**Robotic lawn mower for family gardens**

**Who and why**
- Home owners with up to 500 m² of lawn, who buy online and set it up themselves.
- It works alone inside a boundary wire and recharges at our dock.
- 30,000 a year.

**Mowing**
- Covers 500 m² in a ten-hour day; 45 min of mowing per charge.
- Cuts at least 250 mm wide; height adjustable by hand from 20 to 50 mm.
- Along a flush lawn edge, with one wheel at the edge, at most 15 mm stays uncut.
- Travels at 0.4 m/s, climbs 30%, and crosses 35 mm humps at any cutting height.

**Arriving and staying sold**
- Ships assembled in one carton: at most 700 x 520 x 300 mm and 13 kg.
- Battery under 100 Wh, for parcel shipping.
- Survives a 0.8 m drop in its carton.
- Owner changes the blade without tools; battery and drive come out with a screwdriver.

**Safety and abuse**
- IEC 60335-2-107; blade stops within 2 s of a stop or lift.
- Prominent stop control, good for a 100 N push.
- Snatched up by its handle: 225 N. Nose against an obstacle: 150 N.
- Rain to IPX3, wet clippings, summer sun.

**Must fit our dock**
- Two contacts, 74 mm apart and 101 mm above ground, giving 29 V, 2 A.
- Docking may be 20 mm off sideways and 3 mm off in height.

## Design

**What a wet slope asks of the wheels**

I plan for 11.4 kg, or 112 N. On a 30% slope gravity pulls with 112 x 0.287 = 32 N, and grass drags with about 11 N at a rolling coefficient of 0.1. At a wheel radius of 95 mm, two driven wheels need 43 x 0.095 / 2 = 2.0 N m each. I rate each drive at 3.5 N m, with 6 N m at its peak.

**Bringing the blade to the lawn's edge**

Two driven rear wheels and a nose caster let the mower turn on the spot. Four fixed wheels would scrub the turf at every turn. Battery and drives sit at the rear axle, to load the driven wheels.

The right tyre's outer face lies 177 mm from the centre. A centred blade would need a radius of 162 mm to leave no more than 15 mm. Its arms' energy grows with about the cube of their length, half as much again as at 140 mm, and all of it must be braked within 2 s. So I keep a 280 mm blade and set it 33 mm to the right. It reaches 173 mm and leaves 4 mm. The skirt bulges on that side to cover the guard ring.

**Eighty to one, without a worm**

A brushed 24 V motor of 22 W at 3,600 rpm gives 0.058 N m. Divided by 80, its speed becomes 45 rpm, or 0.45 m/s. A worm at 40% efficiency would give only 0.058 x 80 x 0.4 = 1.9 N m, too little for the slope. Three spur stages of 5, 4 and 4 to 1 at about 75% give 3.5 N m.

Modules grow with the load: 0.8, 1 and 1.25. The first gear is acetal; the others are sintered steel. The 12 mm stainless axle runs in two 6001 bearings behind a lip seal. If the whole weight stands on the tyre's outer edge, 54 mm beyond the outer bearing's middle, it bends the axle with 112 x 54 = 6.0 N m, or 36 MPa. The 9 mm square in the wheel sees more with a corner up: 112 x 40 / 90 = 50 MPa.

Both drives share one closed box, which comes out as a unit. The first gear's pin ends in a slot in the end cover, because two round holes could not follow the scatter between mouldings.

**A deck that gives way to humps**

The guard ring's sole lies 8 mm under the blade. With a fixed deck cutting at 20 mm, a 35 mm hump would jack the mower up by 23 mm and unload its wheels. So the deck hangs on two parallel links, 100 mm long, and floats. Vertical columns would also keep it level, but a hump that lifts the ring at its front edge, some 190 mm ahead of the blade's axis, would tend to jam their slides.

An M10 screw sets the upper link, 33 mm from its pivot. Its 15.2 mm of travel gives 45 mm at the blade, from 15 to 60 mm, in about ten turns. The screw locks itself, and an O-ring's drag stops vibration from turning it. The screw's carrier only rests on its bracket: when a hump lifts the sole, the carrier slides up two pillars. From the lowest cut the deck can rise 46 mm.

The deck hangs 155 mm to the right of the screw, which twists the upper link, so that link is ribbed glass-filled nylon, 31 mm deep in its middle.

**A blade that comes off by hand**

The 200 W motor drives the blade directly. At its rated 4,000 rpm it gives 200 / 419 = 0.48 N m, but from there the blade would take an estimated 1.9 s to stop, hardly less than the 2 s allowed. So the controller holds it to 3,400 rpm, for about 1.9 x 3,400 / 4,000 = 1.6 s. The motor's aluminium plate gives heat to the blade's draught. A screwed blade would need a tool. Here the hub pushes on to a steel stub: a 14 mm pilot centres it, a hexagon drives it, and two acetal latches snap behind the stub's rim. Their finger pads hang below their roots, so speed presses the barbs inward.

**Noticing a lift, a bump and a hand**

The caster's stem drops 10 mm under a spring when the nose is lifted, and a Hall sensor then cuts the blade's relay. The relay's rest contact brakes the motor through a resistor, even without supply. A lift by the rear handle shows as a fall in wheel current together with tilt; a bump shows as a rise. This saves a moving bumper and its seals, but leans on software.

The red stop key presses two normally closed switches. One informs the controller; the other drops all relays by itself. After 1.5 mm the key lands on the body, so a 100 N push spares the switches.

**Energy for a parcel**

Eight lithium iron phosphate cells give 25.6 V x 3.2 Ah = 82 Wh. At a mean 80 W that is 61 min, and 49 min with a fifth lost. Cells of 2.4 Ah would give 46 min when new, which leaves a minute to reach the dock and nothing for ageing. The pack is specified for peaks of 20 A, because the motors together can draw 19 A. A foam pad, squeezed from 6 to 4 mm under the battery's cover, holds the pack down. Charging at 2 A takes about 96 min, through two stainless strips across the nose.

**One dry tub**

Battery, main board and most of the wiring lie in one glass-filled polypropylene tub under a screwed lid. Its flat seals are closed-cell sponge, 2 mm thick and squeezed to 1.3 mm, because solid rubber would bow the covers between their screws. A membrane vent passes air and the buzzer's sound. Deck and panel leads end in sealed M12 plugs; the drive's looms pass through O-ringed spigots.

**Tools for 30,000 a year**

This volume carries injection moulds for all housings. Chassis, lid and drive box are glass-filled polypropylene, which is stiff and takes up little water. The deck and body are plain polypropylene, which is tougher. Hood, stop key and wheel covers are ASA for the sun. Moulded seats for bearings and for the blade's pilot are bored afterwards. The tyre's TPE is moulded over its rim. The blade is C45, stamped, hardened and ground; the caster arm is a bent 10 mm C45 rod.

**Putting it together and taking it apart**

The drive unit goes up into the chassis, then main board, rear cover, caster and lid. The battery follows under its own cover. Deck and height screw come from below, then body, bumper, wheels and lastly the blade.

To reach the battery one undoes four body screws, two in the bumper and four in the hatch. The drive unit's four screws and its plugs lie under the same hatch; the rear cover reaches under the unit, so its two screws come out as well.

**Against the brief**

The model that follows doesn't yet have the blade's steel catch, the handle's grip switch and the brake's reserve of current, which are asked for below; all three hold up its release.

- Area: to be tested. Each charge of a new pack sweeps 0.45 x 0.28 x 3,660 s = about 460 m², and three cycles of 61 + 96 = 157 min fit in ten hours, or 2.8 times the lawn.
- Run time: to be tested, because the mean draw of 80 W is an estimate. At that draw a new pack gives 61 min, and one that has lost a fifth gives 0.8 x 82 / 80 = 0.82 h, or 49 min.
- Speed: met, 0.45 m/s. Slope: met in torque, 3.5 against 2.0 N m; grip is to be tested. The parked mower has only shorted motors as a brake and may creep. This stays open: the creep on a 30% slope has to be measured, and the drives need a holding brake if friction doesn't stop it.
- Cut: met, 280 mm wide. Height: met, 15 to 60 mm; the deck may sag nearly 3 mm, which still covers 20 to 50.
- Flush edge: met, 4 mm. Beside a wall the skirt leaves about 83 mm.
- Humps: to be tested. On firm ground the height knob clears 35 mm, at 41 mm up, but the caster's rod, about 36 mm up just outside its roller, has next to nothing to spare. At the 60 mm cut the deck floats only 1.5 mm more, but its sole is then already 52 mm up. How easily the deck rides up also needs a trial.
- Size and mass: met, about 627 x 465 x 265 mm and 11.4 kg, which leaves 17 mm above and below and 1.6 kg for carton and padding.
- Battery: met, 82 Wh. Carton drop: to be tested; stopping from 0.8 m within 17 mm of padding means at least 800 / 17 = 47 g.
- Blade change without tools: missed as a safe one. It takes no tool, but the two latches alone hold the blade up, so they need impact and wear tests. A steel catch, opened by hand, must hold it if both break; its form and balance have to be worked out.
- Service with a screwdriver: met, though the body must come off first.
- Blade stop: missed for a lift by the handle, which software alone notices, and for a stop by the main switch, which takes the brake's supply away. The handle must get a sealed grip switch, in series with the stop key's second one, that drops the relays without software; it costs a lead in the body. Its place and its actuator, which must answer a hand anywhere along the handle but not shaking or wet clippings, have to be worked out. The stop itself, an estimated 1.6 s from 3,400 rpm, is to be tested, and the cut at that speed needs a trial. It takes a FET that bridges the brake's resistor and needs supply. Through the resistor alone the current starts at 12 A instead of 14 A and fades with the speed, with a time constant of 1.6 x 14 / 12 = 1.9 s; after 2 s the blade would still turn at about 3,400 x e^(-2 / 1.9) = 1,200 rpm. So a capacitor on the main board must feed this FET's driver and current control until the blade stands. The rest of the standard, above all sensing a handle lift and a soft bump by current, is to be tested.
- Handle: each rear body screw takes about 118 N, or 118 / (π x 3.9 x 7) = 1.4 MPa in its thread. The handle's shell, the chassis's pillars under it, the nose at 150 N and the stop key at 100 N are to be tested.
- Rain, wet clippings and sun: to be tested.
- Dock: met sideways. Each strip has 57 mm of flat length, so 20 mm off leaves 57 / 2 - 20 = 8.5 mm. Not shown in height: the strip is 8 mm high and its middle lies at 100.8 mm, so 3 mm off leaves 4 - 3 - 0.2 = 0.8 mm for tolerances and the contact's own size. Their sum has to be worked out with the dock's drawing; if it is more, the strips must become higher.
- Boundary wire: to be tested. Two pick-up coils in the front of the tub sense it.

design.py (build123d, millimetres) builds the pieces and their assembly, and ends with product, the parts list, where each made piece names the folder of its shop programs. Its other words: bodies: what moves as one, the first standing still; joins: how the copies of a body hold; joints: a tree, each at 0 in the pose drawn; after: joints that move first; holds_by: the pair that keeps a setting, or hand, or load; lifted: off the floor for this move; stops: copies that meet at the end of a range; loops: pins that close a linkage; couples: gears, screws, belts and cables; rolls: how it runs on the floor; springs: their two ends; cables: drawn only; order: each copy with the way it comes from, and how far; show: about six seconds of the product at work; along: threaded on before the wire is fixed; bends: pressed aside as the other moves; yearly: how many are made in a year; spec: the ratings, loads, sizes and flows of such a product; turn: leaves its place by turning; drives: what moves each axis; tools: tool points with their payload. Part 1 of 4:

FILE: design.py
"""X to its right, y forward, z up; the rear axle lies over y = 0."""
import functools
import math

from build123d import *


def tan(degrees):
    return math.tan(math.radians(degrees))


def polar(radius, degrees):
    return radius * math.cos(math.radians(degrees)), radius * math.sin(math.radians(degrees))


def rect(x0, x1, y0, y1, r=0):
    """Corners (x, y, radius) of a rectangle."""
    return [(x0, y0, r), (x1, y0, r), (x1, y1, r), (x0, y1, r)]


def both_sides(half):
    """Corners of an outline that is symmetric about x = 0, from its right half."""
    return half + [(-c[0], *c[1:]) for c in half[::-1] if c[0]]


# ---------------------------------------------------------------- sizes: the skin
# Control points of the skin, a row at each y: crown, upper shoulder, lower shoulder, flank and foot as (x, z); then the right and the left shelf's heights at SHELF_X.
SHELF_X = (198, 275)
SKIN_ROWS = (
    (-108, (19, 163), (55, 162), (90, 162), (120, 163), (150, 165), (164, 162), (164, 162)),
    (-76, (19, 191), (55, 189), (90, 188), (120, 189), (150, 190), (188, 184), (188, 184)),
    (-48, (20, 214), (55, 209), (90, 204), (120, 204), (150, 205), (202, 197), (202, 197)),
    (-20, (21, 242), (56, 231), (90, 216), (120, 213), (150, 212), (208, 202), (208, 202)),
    (6, (21, 252), (57, 242), (92, 223), (120, 215), (150, 213), (209, 202), (209, 202)),
    (36, (23, 253), (62, 246), (98, 227), (122, 211), (150, 207), (200, 190), (200, 190)),
    (68, (24, 254), (66, 245), (105, 222), (128, 202), (150, 188), (172, 152), (172, 152)),
    (100, (24, 255), (72, 243), (114, 214), (138, 179), (152, 150), (135, 110), (135, 110)),
    (130, (24, 254), (76, 241), (121, 208), (145, 163), (155, 120), (114, 86), (102, 50)),
    (172, (24, 251), (78, 237), (125, 202), (151, 154), (159, 117), (113, 86), (95, 42)),
    (230, (24, 246), (80, 232), (130, 195), (155, 146), (162, 112), (108, 80), (92, 42)),
    (300, (25, 237), (85, 222), (134, 183), (155, 133), (161, 102), (99, 73), (89, 46)),
    (370, (27, 224), (87, 208), (134, 169), (152, 118), (158, 90), (89, 64), (84, 50)),
    (435, (27, 207), (87, 192), (128, 154), (144, 104), (151, 76), (76, 54), (74, 50)),
    (490, (26, 184), (83, 170), (119, 136), (132, 88), (140, 52), (50, 38), (50, 38)),
    (548, (24, 151), (78, 139), (109, 109), (121, 68), (129, 32), (30, 22), (30, 22)),
)
BODY_WALL = 3
# The wing's edge, the flanks and the nose in plan at PLAN_Z as (x, y, radius), and how each side leans; under PLAN_Z the nose overhangs.
PLAN_Z = 140
PLAN = both_sides([(70, -91, 600), (153, -77, 34), (152, 108, 0), (174, 170, 0), (174, 385, 0), (104, 514, 45), (48, 531, 300)])
PLAN_LEAN = [8, 2, 1, 1, -4, -6, -7, -6, -4, 1, 1, 2, 8, 8]
# The skirt round the deck, which bulges on the right
SKIRT_Z = 56
SKIRT = [(140, 103, 0), (243, 138, 26), (260, 300, 330), (222, 392, 110), (110, 472, 0), (-110, 478, 0), (-207, 385, 50), (-211, 250, 900), (-192, 140, 30), (-140, 103, 0)]
SKIRT_LEAN = [14, 3, 3, 3, 1, 3, 3, 3, 14, 1]
SKIRT_BAND_Z, SKIRT_BAND = 68, 1.2  # a band stands proud along the skirt's foot
# Lower edge from the side as (y, z, radius): cheek, skirt, wheel arch and wing
LOWER_EDGE = [(560, 48, 0), (458, 48, 20), (436, SKIRT_Z, 20), (105, SKIRT_Z, 0), (102, 136, 100), (48, 198, 95), (-36, 199, 90), (-68, 180, 60), (-120, 166, 0)]
HANDLE_EDGE = [(66, 142, 25), (112, 171, 20), (150, 180, 0)]  # from behind, as (x, z, radius)
HANDLE_HALF = 112
LABEL = rect(-46, 46, 148, 176, 2)  # recess for the rating label
GROOVE_X, GROOVE_W, GROOVE_DEPTH = (94, 99, 104, 109), 2, 0.8
NOSE_OPENING = [(84, 30, 0), (81, 92, 0)]  # for the caster, as (x, z)
BUMPER = both_sides([(80, 93, 0), (85, 75, 4), (108, 86, 10), (102, 129, 14)])  # from the front, as (x, z, radius)
LEDGE_Y, LEDGE_Z, LEDGE_HALF = 530, (93.3, 107.5), 73
SHELF, SHELF_T = both_sides([(17, 516, 8), (22, 504, 4), (52, 504, 4), (54, 489, 4), (69, 489, 4), (70, 520.5, 0), (40, 526, 0)]), 2.6
BUMPER_SCREWS = both_sides([(61, 497)])
STRIP_LENGTH, STRIP_WIDTH, STRIP_LEG, STRIP_T = 62, 8, 11, 1.2
STRIP_BARB, STRIP_BARB_Y, LEDGE_WALL = 0.4, (-2.7, -6), 2.5  # barbs on the legs catch behind the ledge's wall
STRIP_PLACES = both_sides([(37, LEDGE_Y, 100.8)])
SIDE_CAP_AT, SIDE_CAP_TILT, SIDE_CAP_D, SIDE_CAP_SEAT = (-152, 193, 145), 19, 32, 1.5
SIDE_CAP_BARBS = ((1, 2.7), (-1, 3.4))  # way along y, and depth under the seat's plane
# The hood's side edge: y, x, z and the lean of its bevel
HOOD_EDGE = ((50, 106, 219, 1), (118, 126, 199, 12), (170, 140, 178, 26), (230, 151, 153, 38), (300, 155, 127, 45), (370, 154, 103, 45), (440, 149, 86, 45), (545, 146, 84, 45))
HOOD_GAP, HOOD_WALL = 0.3, 3.5
SEAM = both_sides([(130, 0, 0), (130, 55, 0), (44, 105, 8)])  # between hood and glazing
GLAZING_Z = 238
GLAZING = both_sides([(0, -15, 170), (58, -5, 90), (92, 31, 130), (104, 69.4, 0), (44, 104.4, 8)])
GLAZING_LEAN = [25, 22, 10, 1, 0.5, 1, 10, 22, 25]
WELL_D, WELL_DEPTH = 12, 12.5  # the wells that take the bosses of hood and glazing
HOOD_SCREWS = both_sides([(112, 150), (122, 300), (72, 462)])
GLAZING_SCREWS = both_sides([(74, 54)])
BODY_SCREWS = both_sides([(55, -61, 184), (48, 466, 172)])  # (x, y, seat height)
BODY_RESTS = both_sides([(113, 226, 191)])  # over the deck, where no driver reaches, the bosses only sit in sockets
BODY_MOUNTS = BODY_SCREWS + BODY_RESTS

# ---------------------------------------------------------------- sizes: control panel
POCKET = both_sides([(30, -3, 6), (51, 3, 6), (51, 95, 6), (43, 103, 6)])
POCKET_Z = 228
POCKET_DRAINS, DRAIN_D = both_sides([(42, 7), (42, 78)]), 4  # rain runs off the keypad into the pocket, and from there over the lid
POCKET_SCREWS = both_sides([(41, 90)])
PANEL_Z = 235  # underside of the panel board
PANEL_BOARD = both_sides([(28, 0, 3), (47, 6, 3), (47, 66, 3), (30, 76, 3), (30, 99, 3)])
PANEL_SCREWS, PANEL_RESTS = both_sides([(18, 71)]), both_sides([(40, 12), (38, 42), (12, 60), (26, 95)])
PANEL_CABLE, PANEL_EYES = (0, 80), [(2.5 * (k - 2.5), 77) for k in range(6)]  # the lead's six cores are soldered in and varnished over
DISPLAY_WINDOW, DISPLAY_AT, DISPLAY_HEIGHT = rect(-23, 23, 65, 95, 3), (0, 87), 14  # under the glazing, ahead of the rain electrodes
KEYPAD = both_sides([(27, 3, 0), (43, 7, 2), (37, 62, 14)])
KEY_RISE = 2.5
MAT_T, MAT_ROOF, MAT_LIP, MAT_SQUEEZE = 4, 1.2, 1.8, 0.6  # the keypad's mat caps the board, and the glazing's collars press it down
KEYS = [(0, 54), *both_sides([(34, 18), (30, 42)])]
KEY_SEAMS = [((20, 44), (20, 64)), ((22, 30), (44, 31))]
SWITCH_HEIGHT, KEY_GAP = 5, 0.2  # 6 x 6 tactile switches
STOP_KEY = both_sides([(27.5, 2, 4), (22, 45, 4)])
STOP_TOP, STOP_TRAVEL, STOP_AT = 265, 1.5, (0, 23)
STOP_SWITCHES, STOP_STUD = both_sides([(14.5, 23)]), (4, 5)  # studs on the mat press the switches and take the overtravel
STOP_STEM, STOP_GUIDE, STOP_GUIDE_TOP, STOP_SPRING_D, STOP_SPRING_WIRE = 6, 11, 250, 14, 0.9
RAIN_PINS, RAIN_D, RAIN_HEAD, RAIN_LENGTH = both_sides([(3.5, 72)]), 2, 3.6, 16
RAIN_CONTACT_D, RAIN_EYE = 3, 1  # each electrode presses a spring contact on the board

# ---------------------------------------------------------------- sizes: fasteners and boards
PILOT, CLEAR, BOSS = 3.1, 4.4, 8.4  # for 3.9 mm thread-forming screws
SMALL_PILOT, SMALL_CLEAR, SMALL_BOSS = 2.3, 3.2, 6.4  # for 2.9 mm ones
DRAFT = 0.6
BOARD_T = 1.6
PILOT_DEPTH, PILLAR, PILLAR_BORE = 11.5, 13.6, 8.8
GROMMET_HOLE, LOOM_HOLE, GROMMET_BORE = 10, 20, 6.6  # each hole passes its lead's plug, and a slit grommet then closes it
BULKHEAD_D, BULKHEAD_END, BULKHEAD_BACK, ELBOW = 16, 10, 12, (28, 24.5)  # M12 sockets: thread, its length, depth behind the wall; the plug's outlet as (along, out)
BULKHEAD_GROOVE = 1.15  # squeezes an O-ring of 1.5

# ---------------------------------------------------------------- sizes: chassis
TUB = both_sides([(94, -42, 10), (94, 350, 60), (68, 428, 14)])  # outside, at the rim
TUB_WALL, FLOOR, RIM_Z, RIM_WIDTH = 3.2, 3, 178, 10.5
REAR_FLOOR_Z, BRIDGE_Z, FRONT_FLOOR_Z = 140, 164, 122  # undersides
BAY_Y, BAY_HALF = (76, 315), 89.5  # the links' bay under the bridge
TOWER, TOWER_TOP = rect(-44, 81, 209, 306, 46), 197  # room for the mowing motor
SPONGE_T, SPONGE_ROOM = 2, 1.3  # the flat seals are closed-cell EPDM sponge, soft enough not to bow their covers: free and fitted
SEAL_GROOVE, SEAL_SECTION = (4.6, SPONGE_ROOM), (3.1, SPONGE_T)  # wide and deep
LID_SCREWS = [(0, -48), *both_sides([(100, -22), (100, 62), (100, 186), (100, 262), (100, 328), (83, 403), (33, 434)])]
LID_DOME = rect(-91, 91, 74, 322, 12)[:2] + rect(-91, 91, 74, 322, 45)[2:]
LID_LOW, LID_HIGH = 205, 217
HATCH, HATCH_SCREWS = rect(-75.5, 75.5, -36, 65, 8), both_sides([(86, -22), (86, 52)])  # over the battery, the fuse and the drive unit's screws and plugs
HATCH_UPSTAND, HATCH_SEAL, HATCH_SEAT = (2, 5), (2.3, 6), RIM_Z + FLOOR + SPONGE_ROOM  # the upstand's section, the gasket's edges from the opening, and the cover's underside
VENT_AT, VENT_HOLE, VENT = (58, 172), 8, (19, 0.3)  # over the buzzer: lets sound and air through
NOSE_DECK, NOSE_DECK_Z = both_sides([(70, 430, 0), (67, 511, 8)]), 138
NOSE_RAMP_Y, NOSE_RIBS_X = (439, 484), (-64, -33, 33, 64)
FLOOR_PAD, FLOOR_RELIEF = [(38, 405, 1), (71, 405, 2), (63, 424, 3), (38, 424, 1)], 1.5  # under the front floor: the right one of two pads
FLOOR_RIBS_X, FLOOR_RIBS_Y, FLOOR_RIB = (42, 53, 64), (392, 406), 2  # behind each pad
FLOOR_FRAME = rect(-15, 15, 407, 418, 2.5)  # between the pads
FLOOR_HOLES, FLOOR_HOLE = [*both_sides([(53, 416)]), (53, 350)], (4, 0.8)  # across and deep: blind, so that the tub stays sealed
BATTERY, BATTERY_Y = (108, 68, 55), 0  # eight 26650 cells
MAIN_BOARD, MAIN_BOARD_Z = both_sides([(18, 37, 3), (18, 56, 2), (60, 56, 3), (84, 80, 3), (84, 202, 3)]), 175  # its tongue lies under the hatch
MAIN_BOARD_SCREWS = [*both_sides([(13, 42), (44, 84), (78, 196)]), (0, 196)]
# Connectors on the main board: (series, ways, x, y)
SOCKETS = {"battery": ("XT", 2, 0, 51), "mower": ("XT", 2, -60, 180), "charge": ("VH", 2, -44, 193), "right drive": ("XH", 6, -29, 61), "left drive": ("XH", 6, 29, 61), "panel": ("XH", 6, 14, 180),
           "left coil": ("XH", 2, -28, 193), "right coil": ("XH", 2, -16, 193), "switch": ("XH", 2, 52, 61), "thermistor": ("XH", 2, 0, 42), "lift": ("XH", 3, 16, 193)}
SERIES = {"XT": (7.2, 8.4, 8.1, 24), "VH": (3.96, 3.9, 8.5, 16.5), "XH": (2.5, 4.9, 5.75, 9.8)}  # XT60 and JST: pitch, length past the pins, depth, mated height
POWER_HOLES = {"XT": 4.5, "VH": 1.7}
POWER_PINS = [((x + (k - (ways - 1) / 2) * SERIES[series][0], y), POWER_HOLES[series]) for series, ways, x, y in SOCKETS.values() if series in POWER_HOLES for k in range(ways)]
COILS, COIL_D, COIL_H, COIL_EYE = both_sides([(58, 380)]), 12, 20, (0, -12, 8)
MOWER_SOCKET, PANEL_SOCKET, NOSE_CABLES, SWITCH_CABLE = (-69, 240), (0, 375), both_sides([(20, 384)]), (76, 153)
LIFT_POST, LIFT_SENSOR_Z, LIFT_CABLE, LIFT_HOLE = (-21, 497), 162, (-17, 472), 13
REAR_COVER_Y, REAR_COVER_RIM, REAR_COVER_HALF, REAR_COVER_Z, REAR_COVER_WALL = -45, -37, 101, (50, 161), 2.6
REAR_PANEL, REAR_PANEL_Y = both_sides([(42, 45, 8), (63, 52, 6), (52, 175, 0)]), -53
REAR_COVER_SCREWS = both_sides([(33, 152)])  # (x, z)
REAR_PAD = [(-88, 158, 0), (-86, 136, 4), (-62, 123, 2), (-62, 158, 0)]
REAR_BOSSES, REAR_BOSS = both_sides([(72, 87.5)]), (12, 2)  # (x, z); across and high
SWITCH_AT, SWITCH_TURN, SWITCH_FACE_Y, SWITCH_DEPTH = (79, 146), 40, -64, 11

# ---------------------------------------------------------------- sizes: drive unit and wheels (x forward, y up from the axle, z out from the middle)
AXLE_Z, WHEEL_R = 95, 95
DRIVE_BOX, DRIVE_CHAMFER, DRIVE_WALL = (-36, 66, 45), 15, 2.6  # rear, front and half height
DRIVE_END, DRIVE_LUG, COVER_Z = 89, 9, (95, 98)
GASKET_W, GASKET_T, GASKET_ROOM = 3, SPONGE_T, SPONGE_ROOM  # between housing and covers
DRIVE_SCREWS = [(x, y) for x in (DRIVE_BOX[0] + 4.6, DRIVE_BOX[1] - 4.6) for y in (DRIVE_BOX[2] - 4.6, 4.6 - DRIVE_BOX[2])]
DRIVE_MOUNTS, DRIVE_MOUNT_Z = both_sides([(71, -10), (71, 42)]), 152
DRIVE_CABLES, DRIVE_SPIGOT, SPIGOT_BORE = both_sides([(34, 49)]), 19.5, 16  # the bore passes a loom's plug
SPIGOT_SEAT, SPIGOT_GROOVE, SPIGOT_LEAD_IN = DRIVE_SPIGOT + 3.2, 3, (1.5, 20)  # for an O-ring 19 x 2: its bore, its groove's width, and the length and angle of the lead-in to ISO 3601-2
FINE, MIDDLE, COARSE, SHIFT = 0.8, 1, 1.25, 0.3  # modules of the three stages, and their pinions' profile shift
PINION, FIRST_TEETH, SECOND_TEETH, OUTPUT_TEETH = 12, 60, 48, 48  # 5 x 4 x 4 = 80 to 1
SECOND_WAY, FIRST_WAY, MOTOR_WAY = -21, 90, 173  # from each shaft to the next
SECOND_AT = polar(COARSE * (PINION + OUTPUT_TEETH) / 2, SECOND_WAY)
FIRST_AT = tuple(a + b for a, b in zip(SECOND_AT, polar(MIDDLE * (PINION + SECOND_TEETH) / 2, FIRST_WAY)))
MOTOR_AT = tuple(a + b for a, b in zip(FIRST_AT, polar(FINE * (PINION + FIRST_TEETH) / 2, MOTOR_WAY)))
FRAME_Z, FRAME_POSTS = (60, 63), [(-21, 30), (-21, -30), (9, -36.5)]
FIRST_Z, SECOND_Z, OUTPUT_Z = (69, 74, 81.7), (76, 81.5, 92.5), (82, 92, 96)  # faces of wheel and pinion or hub
OUTPUT_HUB, OUTPUT_PLAY = 17, 0.1
GEAR_PIN, GEAR_PIN_Z, GEAR_BUSH = 4, (57, 97), (7, 16)
GEAR_PIN_PLAY, GEAR_PIN_SLOT = 0.02, 0.4  # in the cover the second gear's pin has a hole, and the first gear's a slot that much longer than wide, which points at it
TIGHT = 0.08  # press fit of steel in a moulding
DRIVE_MOTOR, DRIVE_SHAFT, DRIVE_MOTOR_HOLES = (37, 57), 3.175, 25  # size 555
SHAFT_FLAT, PINION_PLAY = 1.2, 0.05  # the flat drives the pinion, and retaining compound keeps it on
ODOMETER_Z, ODOMETER_PLUG, ODOMETER_PLUG_H = -4, (11.6, 0), 5.7
AXLE_D, AXLE_FLAT, AXLE_SQUARE, AXLE_COLLAR, AXLE_ENDS = 12, 4.7, 9, 15, (79, 169.5)
AXLE_BEARING, AXLE_BEARINGS_Z, AXLE_SEAL_Z, AXLE_BOSS_END = (12, 28, 8), (96, 119), 128, 135  # 6001
WHEEL_Z, TREAD_R, RIM_R, RIM_WALL = (108, 177), 90, 87, 3.4
HUB_Z, HUB_D, HUB_PLAY, DISC_Z = 137, 17.5, 0.1, 170
LUGS, LUG_LENGTH, LUG_WIDTH = 13, 45, (10, 4.5)
COVER_R, COVER_CROWN, COVER_WALL = 75, 184, 2.2
HOOK_R, HOOK_W, HOOK_T, HOOK_BARB = 74.9, 9, 1.6, 0.7

# ---------------------------------------------------------------- sizes: deck and blade (from the blade's axis, at the cutting height)
BLADE_X, MID_CUT, CUT_RANGE = 33, 37.5, (15, 60)
LINK, LINK_Y, LINK_Z, LINK_ANGLE = 100, 105, (95, 133), 10  # length, chassis pivots, and the angle as drawn
LINK_EAR, LINK_HALF, LINK_PIN, PIN_GRIP = 7, 6, 6, 16.6
PIN_TIGHT, PIN_PLAY = 0.05, 0.15  # each pin is knurled and pressed into its link, and runs in the chassis or the cup
PIN_LEAD = (0.06, -0.06)  # the lower link is pushed and the upper one pulled: their holes lie that much to the loaded side, so that the deck hangs level
CHEEK_EARS, LUG_FACE, LUG_Y = (77.5, 89.3), 30, -53
DECK_ROOM = [(152, 120, 12), (166, 50, 200), (152, -62, 150), (62, -151, 150), (-62, -151, 150), (-152, -62, 150), (-164, 30, 300), (-160, 171, 30), (-95, 171, 60), (-55, 150, 80), (55, 157, 60), (100, 122, 40)]
DECK_SOLE = [(150, 158, 14), (188, 88, 120), (184, -48, 200), (68, -158, 170), (-64, -158, 160), (-162, -66, 200), (-193, 50, 300), (-172, 178, 60), (-112, 200, 30), (-66, 160, 70), (8, 164, 150),
             (60, 186, 35), (100, 138, 35)]
DECK_WALL, SOLE_Z, DECK_EAVES, DECK_SEAT, DECK_CONE = 3.6, -8, 15, 44, (76, 150)
DECK_WINDOWS = [
    [(36, 129, 4), (-75, 133, 4), (-65, 99, 6), (-36, 70, 8), (33, 71, 8), (58, 94, 4)],
    [(-98, 115, 2), (-134, 62, 150), (-147, -12, 6), (-112, -9, 30), (-95, 8, 8), (-93, 73, 200)],
    [(-80, -48, 20), (-108, -28, 20), (-138, -42, 12), (-122, -84, 120), (-96, -110, 4), (-76, -90, 30)],
    [(44, -84, 14), (72, -127, 4), (0, -152, 150), (-70, -128, 4), (-50, -82, 14)],
    [(142, -37, 8), (104, -32, 30), (80, -54, 25), (76, -86, 25), (96, -111, 4), (128, -78, 140)],
    [(117, 85, 2), (84, 53, 6), (84, 7, 8), (116, -9, 30), (146, -9, 4), (143, 42, 150)],
]
DECK_SLOTS, SLOT_Y, SLOT_PIN = (-64, 64), (-92, -85, -68), (6, -78)  # x; y of the opening and of the sunk part; the pin's diameter and y
SOLE_MARKS = [(176, 72, 16), (127, 131, 9), (72, 154, 9), (18, 161, 8), (-114, 178, 9), (-143, 177, 9), (-175, 106, 16), (170, -20, 9)]  # of the ejector pins: (x, y, diameter)
PLATE, PLATE_T, PLATE_NOTCHES, PLATE_NOTCH = (73, 57), 2.5, (-29, 29), (22, 5)  # the motor's plate: half sizes, and the notches in its front edge
MOW_MOTOR, MOW_CAP, MOW_SHAFT, MOW_PILOT, MOW_HOLES = (77, 70), (62, 15), 8, 25, 45
CUP_SCREWS, CUP_WALL, CUP_TOP, CUP_CABLE_Z = [(x, y) for x in (-52, 52) for y in (-22, 22)], 2.8, 133, 119.5
BLADE_R, BLADE_T, BLADE_DISH, BLADE_TURN = 140, 2, 10, -69
BLADE_ARM = [(5.5, BLADE_R - 0.1, 1), (39, 86, 3), (41, 59, 3)]  # one side of an arm as (x, y, radius): tip, root of the edge, shoulder
BLADE_WAIST, BLADE_BENDS, BLADE_BEND_R, BLADE_EDGE, BLADE_LAND = 66, (62, 83), 4, 25, 0.3
WINDOW_R, WINDOW_HALF = (27, 46), 22  # the latches' windows are sectors of a ring
BLADE_WINDOW = [corner for r, side, arc in ((WINDOW_R[1], 1, 38), (WINDOW_R[0], -1, 20))
                for corner in ((*polar(r, -side * WINDOW_HALF), 2), (r / polar(1, WINDOW_HALF)[0], 0, arc), (*polar(r, side * WINDOW_HALF), 2))]
BLADE_WINDOW_WAY, BLADE_BORE = 69, 22.5
BLADE_PEGS, BLADE_PEG_WAYS, BLADE_PEG_HOLE = 28, (69, 249), 5.2  # their circle's radius, and their angles from the windows
HUB_CAP_D, HUB_CAP_RECESS, HUB_PLATE = 48, (12.5, 0.8), 4
STUB_AF, STUB_PILOT, STUB_PLAY, STUB_NECK = 17, 14, 0.06, 13  # the pilot centres the hub, and the hexagon drives it
STUB_BORE = MOW_SHAFT + 0.03  # this and the pilot's play leave room for the zinc
STUB_Z, STUB_PIN_Z, STUB_PIN_WAY = (16, 25, 31, 32.9), 28, 60  # ends of pilot, hexagon and neck; the cross pin goes through two flats that have no latch
LATCH_W, LATCH_T, LATCH_BARB, LATCH_PLAY = 8, 1.6, 1.6, 0.3
LATCH_FOOT, LATCH_TAIL, LATCH_PAD = 20, (31, 34), (20, 5, 11)  # radii of the foot's end and of the tail; the finger pad's width, bottom and top
SCREW_AT, SCREW_PITCH, SCREW_LENGTH, BARREL = (-122, 138), 1.5, 70, (16, 35)  # the height screw, M10, and its barrel nut
SCREW_ARM, ARM_HALF, YOKE_HALF, YOKE_WINDOW = SCREW_AT[1] - LINK_Y, 7, 11, 14  # the upper link's arm
BELLY, BELLY_Y, BELLY_X = 25, (20, 70), -80  # the upper link's depth under its pivots, the stretch that has it, and where the arm reaches it
LINK_SWING = math.degrees(math.asin((CUT_RANGE[1] - MID_CUT) / LINK))
LINK_TOP = math.degrees(math.asin((BRIDGE_Z - LINK_EAR - LINK_Z[1]) / LINK))  # the deck floats up until the upper link's ears meet the bridge
NUT_ENDS = [LINK_Z[1] + SCREW_ARM * tan(angle) for angle in (-LINK_SWING, LINK_SWING)]
FLOAT = round(SCREW_ARM * (tan(LINK_TOP) + tan(LINK_SWING)), 2)  # of the screw's carrier, at the lowest cut
CARRIER_Z, BRACKET_SCREWS, BRACKET_TOP = 100, [(-120, 109), (-120, 167)], 163
SLEEVE_LENGTH, SLEEVE_WALL, SLEEVE_PLAY = 16, 2.6, 0.3  # the carrier's sleeves run on the bracket's pillars
KNOB_D, KNOB_LOBES, KNOB_LENGTH = (34, 39), 5, 52

# ---------------------------------------------------------------- sizes: caster (from the stem's axis, on the ground)
CASTER_Y, TRAIL, DROP = 497, 17, 10
ROLLER_R, ROLLER_HALF, ROLLER_WALL = 40, 33, 3.4
ARM_D, ARM_X, ARM_Z, ARM_TOP, ARM_END, ARM_THREAD = 10, 44, 84, 157, -32, 14
ARM_BEND = 17  # the tightest that C45 bears
SOCKET_Z, SOCKET_BORE, SOCKET_D, CASTER_BUSH = 107.5, 12, 19, 15
STEM_PLAY = 0.3  # 0.2 is left once the bushes are pressed in and the stem is plated
ROLLER_BEARING, ROLLER_SEAT = (10, 26, 8), 10  # 6000; they slide on to the arm where it is left unplated and greased
CROSS_PIN, CASTER_SPRING_D, CASTER_SPRING_WIRE = 3, 24, 1.4


# ---------------------------------------------------------------- drafted and sculpted forms
CUT, KEEP = Mode.SUBTRACT, Mode.INTERSECT
UP = (Align.CENTER, Align.CENTER, Align.MIN)


def outline(corners, z=0, inset=0):
    """A closed wire at height z through corners (x, y, radius); inset moves its sides inward, all alike or each by its own."""
    n = len(corners)
    insets = inset if isinstance(inset, list) else [inset] * n
    points = [Vector(c[0], c[1], z) for c in corners]
    sense = math.copysign(1, sum(points[k - 1].cross(points[k]).Z for k in range(n)))
    ways = [(points[(k + 1) % n] - points[k]).normalized() for k in range(n)]
    turns = [math.atan2(ways[k - 1].cross(ways[k]).Z, ways[k - 1].dot(ways[k])) for k in range(n)]
    slant = [math.tan(abs(t) / 2) for t in turns]

    def fitted(at, radii):
        """Radii that leave a little of each side straight."""
        need = [r * s for r, s in zip(radii, slant)]
        room = [(at[(k + 1) % n] - at[k]).length * 0.96 for k in range(n)]
        share = lambda k, other, side: max(room[side] / 2, room[side] - need[other])
        return [min(need[k], share(k, k - 1, k - 1), share(k, (k + 1) % n, k)) / slant[k] for k in range(n)]

    radii = fitted(points, [c[2] if len(c) > 2 else 0 for c in corners])
    points = [p + (ways[k - 1] * insets[k] - ways[k] * insets[k - 1]) * (-sense / math.sin(turns[k])) for k, p in enumerate(points)]
    radii = [r and max(r - math.copysign(1, t * sense) * (insets[k - 1] + insets[k]) / 2, 0.3) for k, (r, t) in enumerate(zip(radii, turns))]
    if len(set(insets)) > 1:
        radii = fitted(points, radii)
    edges = []
    for k in range(n):
        j = (k + 1) % n
        start, end = points[k] + ways[k] * radii[k] * slant[k], points[j] - ways[k] * radii[j] * slant[j]
        edges.append(Edge.make_line(start, end))
        if radii[j]:
            edges.append(Edge.make_tangent_arc(end, ways[k], points[j] + ways[j] * radii[j] * slant[j]))
    return Wire(edges)


def prism(corners, z0, z1, draft=0, inset=0, base=None, on=Plane.XY):
    """A solid from z0 to z1 that has its outline at z0 (or at base) and narrows toward z1 by draft degrees, one angle or one for each side."""
    base = z0 if base is None else base
    drafts = draft if isinstance(draft, list) else [draft] * len(corners)
    rings = [outline(corners, z, [inset + (z - base) * math.copysign(1, z1 - z0) * tan(d) for d in drafts]) for z in (z0, z1)]
    solid = Solid.make_loft(rings, ruled=True) if any(drafts) else Solid.extrude(Face(rings[0]), (0, 0, z1 - z0))
    return solid.moved(on.location)


def post(at, d, z0, z1, draft=0.0, on=Plane.XY):
    """A round boss, pin or hole: d across at z0, narrowing toward z1 by its draft."""
    foot, high = Plane((at[0], at[1], z0), x_dir=(1, 0, 0), z_dir=(0, 0, z1 - z0)), abs(z1 - z0)
    solid = Solid.make_cone(d / 2, d / 2 - high * tan(draft), high, foot) if draft else Solid.make_cylinder(d / 2, high, foot)
    return solid.moved(on.location)


def turned(profile, at=(0, 0, 0)):
    """A solid of revolution about z from corners (radius, z, corner radius)."""
    return Solid.revolve(Face(outline(profile)).moved(Plane.XZ.location), 360, Axis.Z).moved(Location(at))


def faired(controls, steps):
    """Points on the cubic B-spline of these control points, steps to a span."""
    c = [controls[0] * 2 - controls[1], *controls, controls[-1] * 2 - controls[-2]]
    spots = [(k, j / steps) for k in range(len(controls) - 1) for j in range(steps)] + [(len(controls) - 2, 1)]
    return [(c[k] * (1 - t) ** 3 + c[k + 1] * (3 * t**3 - 6 * t**2 + 4) + c[k + 2] * (-3 * t**3 + 3 * t**2 + 3 * t + 1) + c[k + 3] * t**3) / 6 for k, t in spots]


@functools.cache
def skin_net(rows, offset=0):
    """Rows of points on the skin, or on the face that lies offset outside it."""
    across = []
    for y, *inner, right, left in rows:
        half = lambda shelf: [*inner, *zip(SHELF_X, shelf)]
        across.append(faired([Vector(-x, y, z) for x, z in half(left)[::-1]] + [Vector(x, y, z) for x, z in half(right)], 3))
    net = list(zip(*(faired(column, 3) for column in zip(*across))))
    last_row, last = len(net) - 1, len(net[0]) - 1

    def moved(i, j):
        normal = (net[i][min(j + 1, last)] - net[i][max(j - 1, 0)]).cross(net[min(i + 1, last_row)][j] - net[max(i - 1, 0)][j]).normalized()
        flat = i in (0, last_row) or j in (0, last)
        return net[i][j] + (Vector(0, 0, offset / normal.Z) if flat else normal * offset)

    return [[moved(i, j) for j in range(last + 1)] for i in range(last_row + 1)]


@functools.cache
def under_skin(rows, offset=0, floor=0):
    """All that lies under the skin, down to floor."""
    sections = []
    for row in skin_net(rows, offset):
        corners = [row[-1], Vector(row[-1].X, row[-1].Y, floor), Vector(row[0].X, row[0].Y, floor), row[0]]
        crown = Edge.make_spline(row, parameters=list(range(len(row))))
        sections.append(Wire([crown, *(Edge.make_line(a, b) for a, b in zip(corners, corners[1:]))]))
    return Solid.make_loft(sections)


def skin_z(x, y):
    """Height of the body's skin over a point in plan."""
    def between(points, value, of):
        a, b = next((a, b) for a, b in zip(points, points[1:]) if of(a) <= value <= of(b))
        return a + (b - a) * ((value - of(a)) / (of(b) - of(a)))

    return round(between([between(row, x, lambda p: p.X) for row in skin_net(SKIN_ROWS)], y, lambda p: p.Y).Z, 1)


def rib(a, b, thick, z0, z1, draft=DRAFT):
    """A straight rib from a to b in plan, rooted at z0."""
    side = Vector(b[1] - a[1], a[0] - b[0]).normalized() * (thick / 2)
    return prism([(p[0] + s * side.X, p[1] + s * side.Y) for p, s in ((a, 1), (b, 1), (b, -1), (a, -1))], z0, z1, draft)


def pilot(at, z, depth=PILOT_DEPTH, d=PILOT, on=Plane.XY):
    """The cored hole for a thread-forming screw, from its mouth at z; a negative depth goes down."""
    return post(at, d, z, z + depth, DRAFT, on)


def hexagon(across_flats, r=0):
    """Corners of a hexagon whose flats face x."""
    return [(*polar(across_flats / math.sqrt(3), 30 + 60 * k), r) for k in range(6)]


# ---------------------------------------------------------------- body, hood and glazing
SIDE_CAP_PLANE = Plane(SIDE_CAP_AT, x_dir=(0, 1, 0), z_dir=(-polar(1, SIDE_CAP_TILT)[0], 0, polar(1, SIDE_CAP_TILT)[1]))
WELLS = [(x, y, skin_z(x, y) - WELL_DEPTH) for x, y in HOOD_SCREWS + GLAZING_SCREWS]
PANEL_TOP = PANEL_Z + BOARD_T
STOP_SKIRT_Z = PANEL_TOP + SWITCH_HEIGHT + STOP_TRAVEL
MAT_TOP = PANEL_TOP + MAT_T
RAIN_SEAT = skin_z(*RAIN_PINS[0]) + HOOD_GAP + HOOD_WALL - 0.7


@functools.cache
def plan(inset=0, low=30, high=268, widest=PLAN_Z):
    """The wing's edge, the flanks and the nose as an upright solid; the nose overhangs up to the height widest."""
    leaning = lambda z, lean: (min(z, widest) - PLAN_Z) * tan(lean) + max(z - widest, 0) * tan(max(lean, 1))
    return Solid.make_loft([outline(PLAN, z, [inset + leaning(z, lean) for lean in PLAN_LEAN]) for z in (low, widest, high)], ruled=True)


@functools.cache
def body_outside():
    """The body as a solid, with all that is sunk into it from above."""
    with BuildPart() as grooves:
        add([prism(rect(x - GROOVE_W / 2, x + GROOVE_W / 2, -100, 64), 150, 250) for x, in both_sides([(x,) for x in GROOVE_X])])
        add(plan(GROOVE_DEPTH, 130) & under_skin(SKIN_ROWS, -GROOVE_DEPTH), mode=CUT)
    with BuildPart() as body:
        add([plan(), prism(SKIRT, 30, 165, SKIRT_LEAN, 0, SKIRT_Z)])
        add(prism(SKIRT, 30, SKIRT_BAND_Z, SKIRT_LEAN, -SKIRT_BAND, SKIRT_Z))
        add(under_skin(SKIN_ROWS), mode=KEEP)
        add(grooves.part, mode=CUT)
        add(prism(LABEL, 80, 100, on=Plane.XZ) - plan(0.25, 130), mode=CUT)
        add(post((0, 0), SIDE_CAP_D + 11, -2, SIDE_CAP_SEAT, 30, on=SIDE_CAP_PLANE))
        add([post(at, WELL_D, at[2], 270, -1) for at in WELLS] + [prism(POCKET, POCKET_Z, 270, -1)], mode=CUT)
        add([post(at, SMALL_BOSS + 0.3, POCKET_Z, PANEL_Z, 1) for at in PANEL_SCREWS] + [post(at, 3.5, POCKET_Z, PANEL_Z, 1) for at in PANEL_RESTS + STOP_SWITCHES])
        add(post(STOP_AT, STOP_GUIDE, POCKET_Z, STOP_GUIDE_TOP, DRAFT))
        add([pilot(at, PANEL_Z, -8.7, SMALL_PILOT) for at in PANEL_SCREWS] + [post(STOP_AT, STOP_STEM + 0.55, STOP_GUIDE_TOP, POCKET_Z - BODY_WALL, DRAFT)], mode=CUT)
    return body.part


@functools.cache
def body_inside():
    """The room under the body, less its wells and bosses, with its holes and all that lies beyond its lower edge."""
    edge = [(-120, 10), (560, 10), *LOWER_EDGE]
    with BuildPart() as room:
        add([plan(BODY_WALL, 25, widest=BUMPER[3][1]), prism(SKIRT, 25, 165, SKIRT_LEAN, BODY_WALL, SKIRT_Z)])
        add(under_skin(SKIN_ROWS, -BODY_WALL, -5), mode=KEEP)
        add([post(at, WELL_D + 5, at[2] - 2.5, 270, -1) for at in WELLS] + [prism(POCKET, POCKET_Z - BODY_WALL, 270, -1, -2.5)], mode=CUT)
        add([post(at, BOSS, at[2], 270, -DRAFT) for at in BODY_MOUNTS] + [post(at, SMALL_BOSS, POCKET_Z - BODY_WALL - 1, POCKET_Z) for at in PANEL_SCREWS], mode=CUT)
        add([pilot(at, at[2]) for at in BODY_MOUNTS])
        add([post(at, CLEAR, at[2] - 4, at[2] + 1) for at in WELLS] + [post(at, CLEAR, POCKET_Z - 4, POCKET_Z + 1) for at in POCKET_SCREWS])
        add([post(PANEL_CABLE, LOOM_HOLE, POCKET_Z - 4, POCKET_Z + 1)] + [post(at, DRAIN_D, POCKET_Z - 4, POCKET_Z + 1) for at in POCKET_DRAINS])
        add([prism(edge, side * HANDLE_HALF, side * 300, on=Plane.YZ) for side in (1, -1)])
        add([prism(rect(-120, 120, 400, 560), 10, LOWER_EDGE[0][1]), prism(both_sides(HANDLE_EDGE + [(HANDLE_EDGE[-1][0], 10)]), 70, 120, on=Plane.XZ)])
    return room.part


def nose_opening():
    """The seat of the bumper and the caster's opening under it."""
    with BuildPart() as opening:
        add(prism(BUMPER, -475, -560, -1, -0.5, on=Plane.XZ))
        add(prism(both_sides([(x, z + 2, r) for x, z, r in NOSE_OPENING]), -475, -560, -1, on=Plane.XZ))
    return opening.part


def side_cap_hole():
    return post(SIDE_CAP_AT[1:], SIDE_CAP_D, SIDE_CAP_AT[0] + 16, SIDE_CAP_AT[0] - 16, on=Plane.YZ)


def make_body():
    with BuildPart() as body:
        add(body_outside())
        add(body_inside(), mode=CUT)
        add([nose_opening(), side_cap_hole()], mode=CUT)
    return body.part


@functools.cache
def hood_field():
    """Everything over the body that belongs to the hood: inside its bevelled edge, with its bosses."""
    edge = []
    for y, x, z, lean in HOOD_EDGE:
        half = [(x - 25 * tan(lean), z - 25), (x + 40 * tan(lean), z + 40), (x + 40 * tan(lean) + 2, 290)]
        edge.append(Wire.make_polygon([(across, y, high) for across, high in both_sides(half)]))
    wells = WELLS[:len(HOOD_SCREWS)]
    with BuildPart() as below:
        add(under_skin(SKIN_ROWS, HOOD_GAP, -5))
        add([post(at, BOSS - 0.8, at[2], 275, -DRAFT) for at in wells], mode=CUT)
        add([pilot(at, at[2], WELL_DEPTH) for at in wells])
    with BuildPart() as field:
        add(Solid.make_loft(edge))
        add(plan(-1), mode=KEEP)
        add(prism(SEAM, 150, 280, 1, 0, 240), mode=CUT)
        add(below.part, mode=CUT)
    return field.part


def make_hood():
    with BuildPart() as hood:
        add(under_skin(SKIN_ROWS, HOOD_GAP + HOOD_WALL))
        add(hood_field(), mode=KEEP)
    return hood.part


def key_window(inset=0):
    return prism(both_sides([(27.5, 1.6, 0), *KEYPAD[1:3]]), MAT_TOP - MAT_SQUEEZE, 275, -1, inset)


@functools.cache
def glazing_outside():
    with BuildPart() as glazing:
        add(under_skin(SKIN_ROWS, HOOD_GAP + HOOD_WALL))
        add(prism(GLAZING, 200, 270, GLAZING_LEAN, 0, GLAZING_Z), mode=KEEP)
        add([key_window(-0.2), *(post(at, RAIN_D + 0.1, 245, 275) for at in RAIN_PINS), *(post(at, RAIN_HEAD + 0.2, RAIN_SEAT, 275) for at in RAIN_PINS)], mode=CUT)
    return glazing.part


@functools.cache
def glazing_inside():
    """The room under the glazing, less its bosses and the two collars that seal on the keypad's mat; a notch lets rain out behind the stop key."""
    low = MAT_TOP - MAT_SQUEEZE
    seats = WELLS[len(HOOD_SCREWS):] + [(x, y, POCKET_Z) for x, y in POCKET_SCREWS]
    with BuildPart() as room:
        add(under_skin(SKIN_ROWS, HOOD_GAP, -5))
        add([post(at, BOSS - 0.6, at[2], 275, -DRAFT) for at in seats] + [key_window(-2.2)], mode=CUT)
        add(prism(DISPLAY_WINDOW, low, 275, -DRAFT, -1.8) - prism(DISPLAY_WINDOW, low, 275, DRAFT), mode=CUT)
        add(prism(rect(-8, 8, -3, 4), low, MAT_TOP + 1.5, 3))
        add(prism(rect(-7, 7, RAIN_PINS[0][1] - 3, RAIN_PINS[0][1] + 3, 2.8), 250.5, 275, -1), mode=CUT)
        add([pilot(at, at[2], skin_z(*at[:2]) - at[2]) for at in seats])
    return room.part


def make_glazing():
    with BuildPart() as glazing:
        add(glazing_outside())
        add(glazing_inside(), mode=CUT)
    return glazing.part


def make_side_cap():
    """The round cap on the left flank: a slanted, domed face on a spigot that snaps in along x."""
    rim = SIDE_CAP_D / 2 + 2.5
    with BuildPart() as spigot:
        add(post(SIDE_CAP_AT[1:], SIDE_CAP_D - 0.8, SIDE_CAP_AT[0] + 16, SIDE_CAP_AT[0] - 16, -DRAFT, on=Plane.YZ))
        add(post(SIDE_CAP_AT[1:], SIDE_CAP_D - 3.2, SIDE_CAP_AT[0] + 16, SIDE_CAP_AT[0] - 16, 1, on=Plane.YZ), mode=CUT)
        add(post((0, 0), 80, -5.2, SIDE_CAP_SEAT, on=SIDE_CAP_PLANE), mode=KEEP)
        for side, depth in SIDE_CAP_BARBS:
            barb = [(side * (SIDE_CAP_D / 2 + out), -z) for out, z in ((-0.9, depth), (0.6, depth), (0.6, depth + 0.4), (-0.5, 5.2), (-0.9, 5.2))]
            add(prism(barb, -1.5, 4, on=Plane.XZ).moved(SIDE_CAP_PLANE.location))
    with BuildPart() as cap:
        add(turned([(0, 0), (rim, 0), (rim - 0.8, 1.5, 1), (rim / 2, 2.4, 90), (0, 2.4)], (0, 0, SIDE_CAP_SEAT)).moved(SIDE_CAP_PLANE.location))
        add(spigot.part)
    return cap.part


def bumper_room():
    """All behind the bumper's wall, and the hollow of its ledge."""
    low, high = LEDGE_Z
    return plan(BODY_WALL, 25) + prism(rect(3 - LEDGE_HALF, LEDGE_HALF - 3, low + 3, high - 2.2), -505, LEDGE_WALL - LEDGE_Y, [DRAFT, 3, 3, 3], 0, LEDGE_WALL - LEDGE_Y, on=Plane.XZ)


def make_bumper():
    """The panel in the nose, with the ledge for the charging strips and the shelf that is screwed to the chassis."""
    low, high = LEDGE_Z
    with BuildPart() as shelf:
        add(prism(SHELF, low, low + 5, DRAFT))
        add(prism([(480, low + SHELF_T - 0.2), (530, low + SHELF_T + 0.35), (530, low + 9), (480, low + 9)], -90, 90, on=Plane.YZ), mode=CUT)
        add([post(at, CLEAR, low, high) for at in BUMPER_SCREWS], mode=CUT)
    with BuildPart() as bumper:
        add(prism(BUMPER, -485, -545, 1, 0.3, on=Plane.XZ))
        add(plan(), mode=KEEP)
        add(prism(rect(-LEDGE_HALF, LEDGE_HALF, low, high), -510, -LEDGE_Y, [0, 8, 8, 8], 0, -LEDGE_Y, on=Plane.XZ))
        add(bumper_room(), mode=CUT)
        add(shelf.part)
        with Locations(*STRIP_PLACES):
            add(strip_form(0.02), mode=CUT)
    return bumper.part


def strip_form(tight=0):
    """A flat U: the face lies on y = 0, its legs point to -y; tight gives the slots that grip it."""
    half, t, bend = STRIP_LENGTH / 2, STRIP_T, 0 if tight else 2 * STRIP_T
    corners = [(half, -STRIP_LEG), (half, t, bend), (-half, t, bend), (-half, -STRIP_LEG), (t - half, -STRIP_LEG), (t - half, 0, t), (half - t, 0, t), (half - t, -STRIP_LEG)]
    return prism(corners, tight - STRIP_WIDTH / 2, STRIP_WIDTH / 2 - tight, 0, tight)


def make_charging_strip():
    (catch, lead_in), edge = STRIP_BARB_Y, STRIP_WIDTH / 2
    with BuildPart() as strip:
        add(strip_form())
        for x in (-STRIP_LENGTH / 2, STRIP_LENGTH / 2 - STRIP_T):
            add(prism([(catch, -edge - STRIP_BARB), (catch, edge + STRIP_BARB), (lead_in, edge), (lead_in, -edge)], x, x + STRIP_T, on=Plane.YZ))
    return strip.part


# ---------------------------------------------------------------- control panel
def stop_key_gap(inset):
    """The opening for the stop key, which runs out at the rear of the keypad."""
    (x0, y0, _), front = STOP_KEY[:2]
    return prism(both_sides([(x0 + 12 * (x0 - front[0]) / (front[1] - y0), y0 - 12, 0), front]), PANEL_Z, 275, 0, inset)

def make_keypad():
    """One unbroken silicone cap over the board. Each of its five keys has a roof that flexes and a plunger over its switch; a roof with two studs runs under the stop key."""
    top, lip = HOOD_GAP + HOOD_WALL + KEY_RISE, PANEL_Z - 2
    with BuildPart() as hollow:
        add(prism(KEYPAD, PANEL_TOP, 270, DRAFT, 2))
        add(under_skin(SKIN_ROWS, HOOD_GAP + HOOD_WALL), mode=KEEP)
        add([stop_key_gap(-2.5)] + [post(at, 3.5, PANEL_TOP + SWITCH_HEIGHT + KEY_GAP, 275, -1) for at in KEYS], mode=CUT)
    with BuildPart() as under_stop:
        add(prism(KEYPAD, PANEL_TOP, MAT_TOP - MAT_ROOF, 0, 2))
        add(stop_key_gap(-0.6), mode=KEEP)
        add(post(STOP_AT, STOP_SPRING_D + 3, PANEL_TOP, MAT_TOP), mode=CUT)
    with BuildPart() as seams:
        add([rib((side * a[0], a[1]), (side * b[0], b[1]), 1.2, 245, 275, 0) for a, b in KEY_SEAMS for side in (1, -1)])
        add(under_skin(SKIN_ROWS, top - 1.2), mode=CUT)
    with BuildPart() as keypad:
        add(prism(KEYPAD, PANEL_TOP, 270, DRAFT))
        add(under_skin(SKIN_ROWS, top), mode=KEEP)
        add([stop_key_gap(-0.6), seams.part], mode=CUT)
        add([prism(PANEL_BOARD, lip, MAT_TOP, 0, -MAT_LIP)] + [post(at, STOP_STUD[0], MAT_TOP, MAT_TOP + STOP_STUD[1], DRAFT) for at in STOP_SWITCHES])
        add([hollow.part, under_stop.part, prism(PANEL_BOARD, lip, PANEL_TOP, 0, -0.1)], mode=CUT)
        add([prism(DISPLAY_WINDOW, lip, MAT_TOP, 0, 0.5), post(STOP_AT, STOP_GUIDE - 0.6, lip, MAT_TOP)], mode=CUT)  # the collar hugs the stop key's guide
    return keypad.part


def make_stop_key():
    def cap(wall):
        with BuildPart() as form:
            add(prism(STOP_KEY, STOP_SKIRT_Z - wall, 270, 1, wall, STOP_SKIRT_Z))
            add(prism([(-4, 230), (51, 230), (51, 257), (30, STOP_TOP + 1.5, 70), (9, STOP_TOP, 25), (-4, 254)], -40, 40, 0, wall, on=Plane.YZ), mode=KEEP)
            add(prism(both_sides([(34, 230), (34, 248), (19, STOP_TOP + 0.5, 9)]), 10, -60, 0, wall, on=Plane.XZ), mode=KEEP)
        return form.part

    x, y = STOP_AT
    with BuildPart() as room:
        add(cap(2))
        add([rib((x - 9, y), (x + 9, y), 1.4, STOP_GUIDE_TOP + STOP_TRAVEL, 270, -DRAFT), rib((x, y - 9), (x, y + 9), 1.4, STOP_GUIDE_TOP + STOP_TRAVEL, 270, -DRAFT)], mode=CUT)
    with BuildPart() as key:
        add(cap(0))
        add(room.part, mode=CUT)
        add(post(STOP_AT, STOP_STEM - 0.3, POCKET_Z - BODY_WALL, STOP_TOP - 1.5, -DRAFT))
        add([post(at, STOP_STUD[0], MAT_TOP + STOP_STUD[1], STOP_TOP - 1.5, -DRAFT) for at in STOP_SWITCHES])
        add(pilot(STOP_AT, POCKET_Z - BODY_WALL, 10, SMALL_PILOT), mode=CUT)
    return key.part


def make_rain_electrode():
    """A pin whose head bears on z = 0."""
    shank = RAIN_D / 2
    with BuildPart() as pin:
        add(turned([(0, -RAIN_LENGTH), (shank - 0.3, -RAIN_LENGTH), (shank, 0.5 - RAIN_LENGTH), (shank, 0), (RAIN_HEAD / 2, 0), (RAIN_HEAD / 2, 1.2, 0.6), (0, 1.2)]))
    return pin.part


def bare_board(corners, holes):
    with BuildPart() as board:
        with BuildSketch():
            add(Face(outline(corners)))
            for at, d in holes:
                with Locations(at):
                    Circle(d / 2, mode=CUT)
        extrude(amount=BOARD_T)
    return board.part


def make_panel_board():
    return bare_board(PANEL_BOARD, [(STOP_AT, STOP_GUIDE + 0.6)] + [(at, SMALL_CLEAR) for at in PANEL_SCREWS] + [(at, RAIN_EYE) for at in RAIN_PINS])


# ---------------------------------------------------------------- chassis
SWITCH_PLANE = Plane((SWITCH_AT[0], SWITCH_FACE_Y, SWITCH_AT[1]), x_dir=(polar(1, SWITCH_TURN)[0], 0, polar(1, SWITCH_TURN)[1]), z_dir=(0, -1, 0))
COIL_SCREWS = [(x + COIL_EYE[0], y + COIL_EYE[1], FRONT_FLOOR_Z + FLOOR + COIL_EYE[2]) for x, y in COILS]
BATTERY_TOP = REAR_FLOOR_Z + FLOOR + BATTERY[2]


def tub_ring(middle, wide, z0, z1):
    """A ring round the tub's rim, centred so far outside its wall."""
    return prism(TUB, z0, z1, 0, -middle - wide / 2) - prism(TUB, z0, z1, 0, wide / 2 - middle)


def over_nose(thick=0):
    """All above the nose's ramp and deck, or above their underside."""
    start, end = NOSE_RAMP_Y
    return prism([(start, 230), (start, RIM_Z), (end, NOSE_DECK_Z, 12), (540, NOSE_DECK_Z), (540, 230)], -110, 110, 0, -thick, on=Plane.YZ)


def pillar(at, low, top):
    """A hollow pillar that takes a screw from below, and its bore."""
    return post(at, PILLAR, top, low, -DRAFT), post(at, PILLAR_BORE, top - 2.5, low - 12, -DRAFT) + post(at, CLEAR, top - 3, top)


def body_pillars():
    return [pillar(at, RIM_Z - FLOOR if at[1] < TUB[2][1] else 148, at[2]) for at in BODY_MOUNTS]


def cheek_holes(x0, x1):
    """The holes in which the links' rear pins run."""
    return [post((LINK_Y + shift, z), LINK_PIN + PIN_PLAY, x0, x1, on=Plane.YZ) for z, shift in zip(LINK_Z, PIN_LEAD)]


def spigot_seat(at):
    """The bore in which a cable spigot's O-ring seals, behind a lead-in with rounded edges."""
    (length, angle), r = SPIGOT_LEAD_IN, SPIGOT_SEAT / 2
    mouth, end = r + length * tan(angle), length + SPIGOT_GROOVE
    return turned([(0, -1), (mouth + 1, -1), (mouth + 1, 0), (mouth, 0, 0.3), (r, length, 1), (r, end), (0, end)], (*at, REAR_FLOOR_Z))


def chassis_room():
    (bay0, bay1), floor = BAY_Y, REAR_FLOOR_Z + FLOOR
    with BuildPart() as room:
        add(prism(TUB, RIM_Z + 1, FRONT_FLOOR_Z + FLOOR, DRAFT, TUB_WALL, RIM_Z))
        floors = [(-60, 100), (bay1 + 3.9, 100), (bay1 + 3, BRIDGE_Z + FLOOR, 3), (bay0 - 3, BRIDGE_Z + FLOOR, 3), (bay0 - 3.4, floor, 1.5), (-60, floor)]
        add(prism(floors, -100, 100, on=Plane.YZ), mode=CUT)
    return room.part
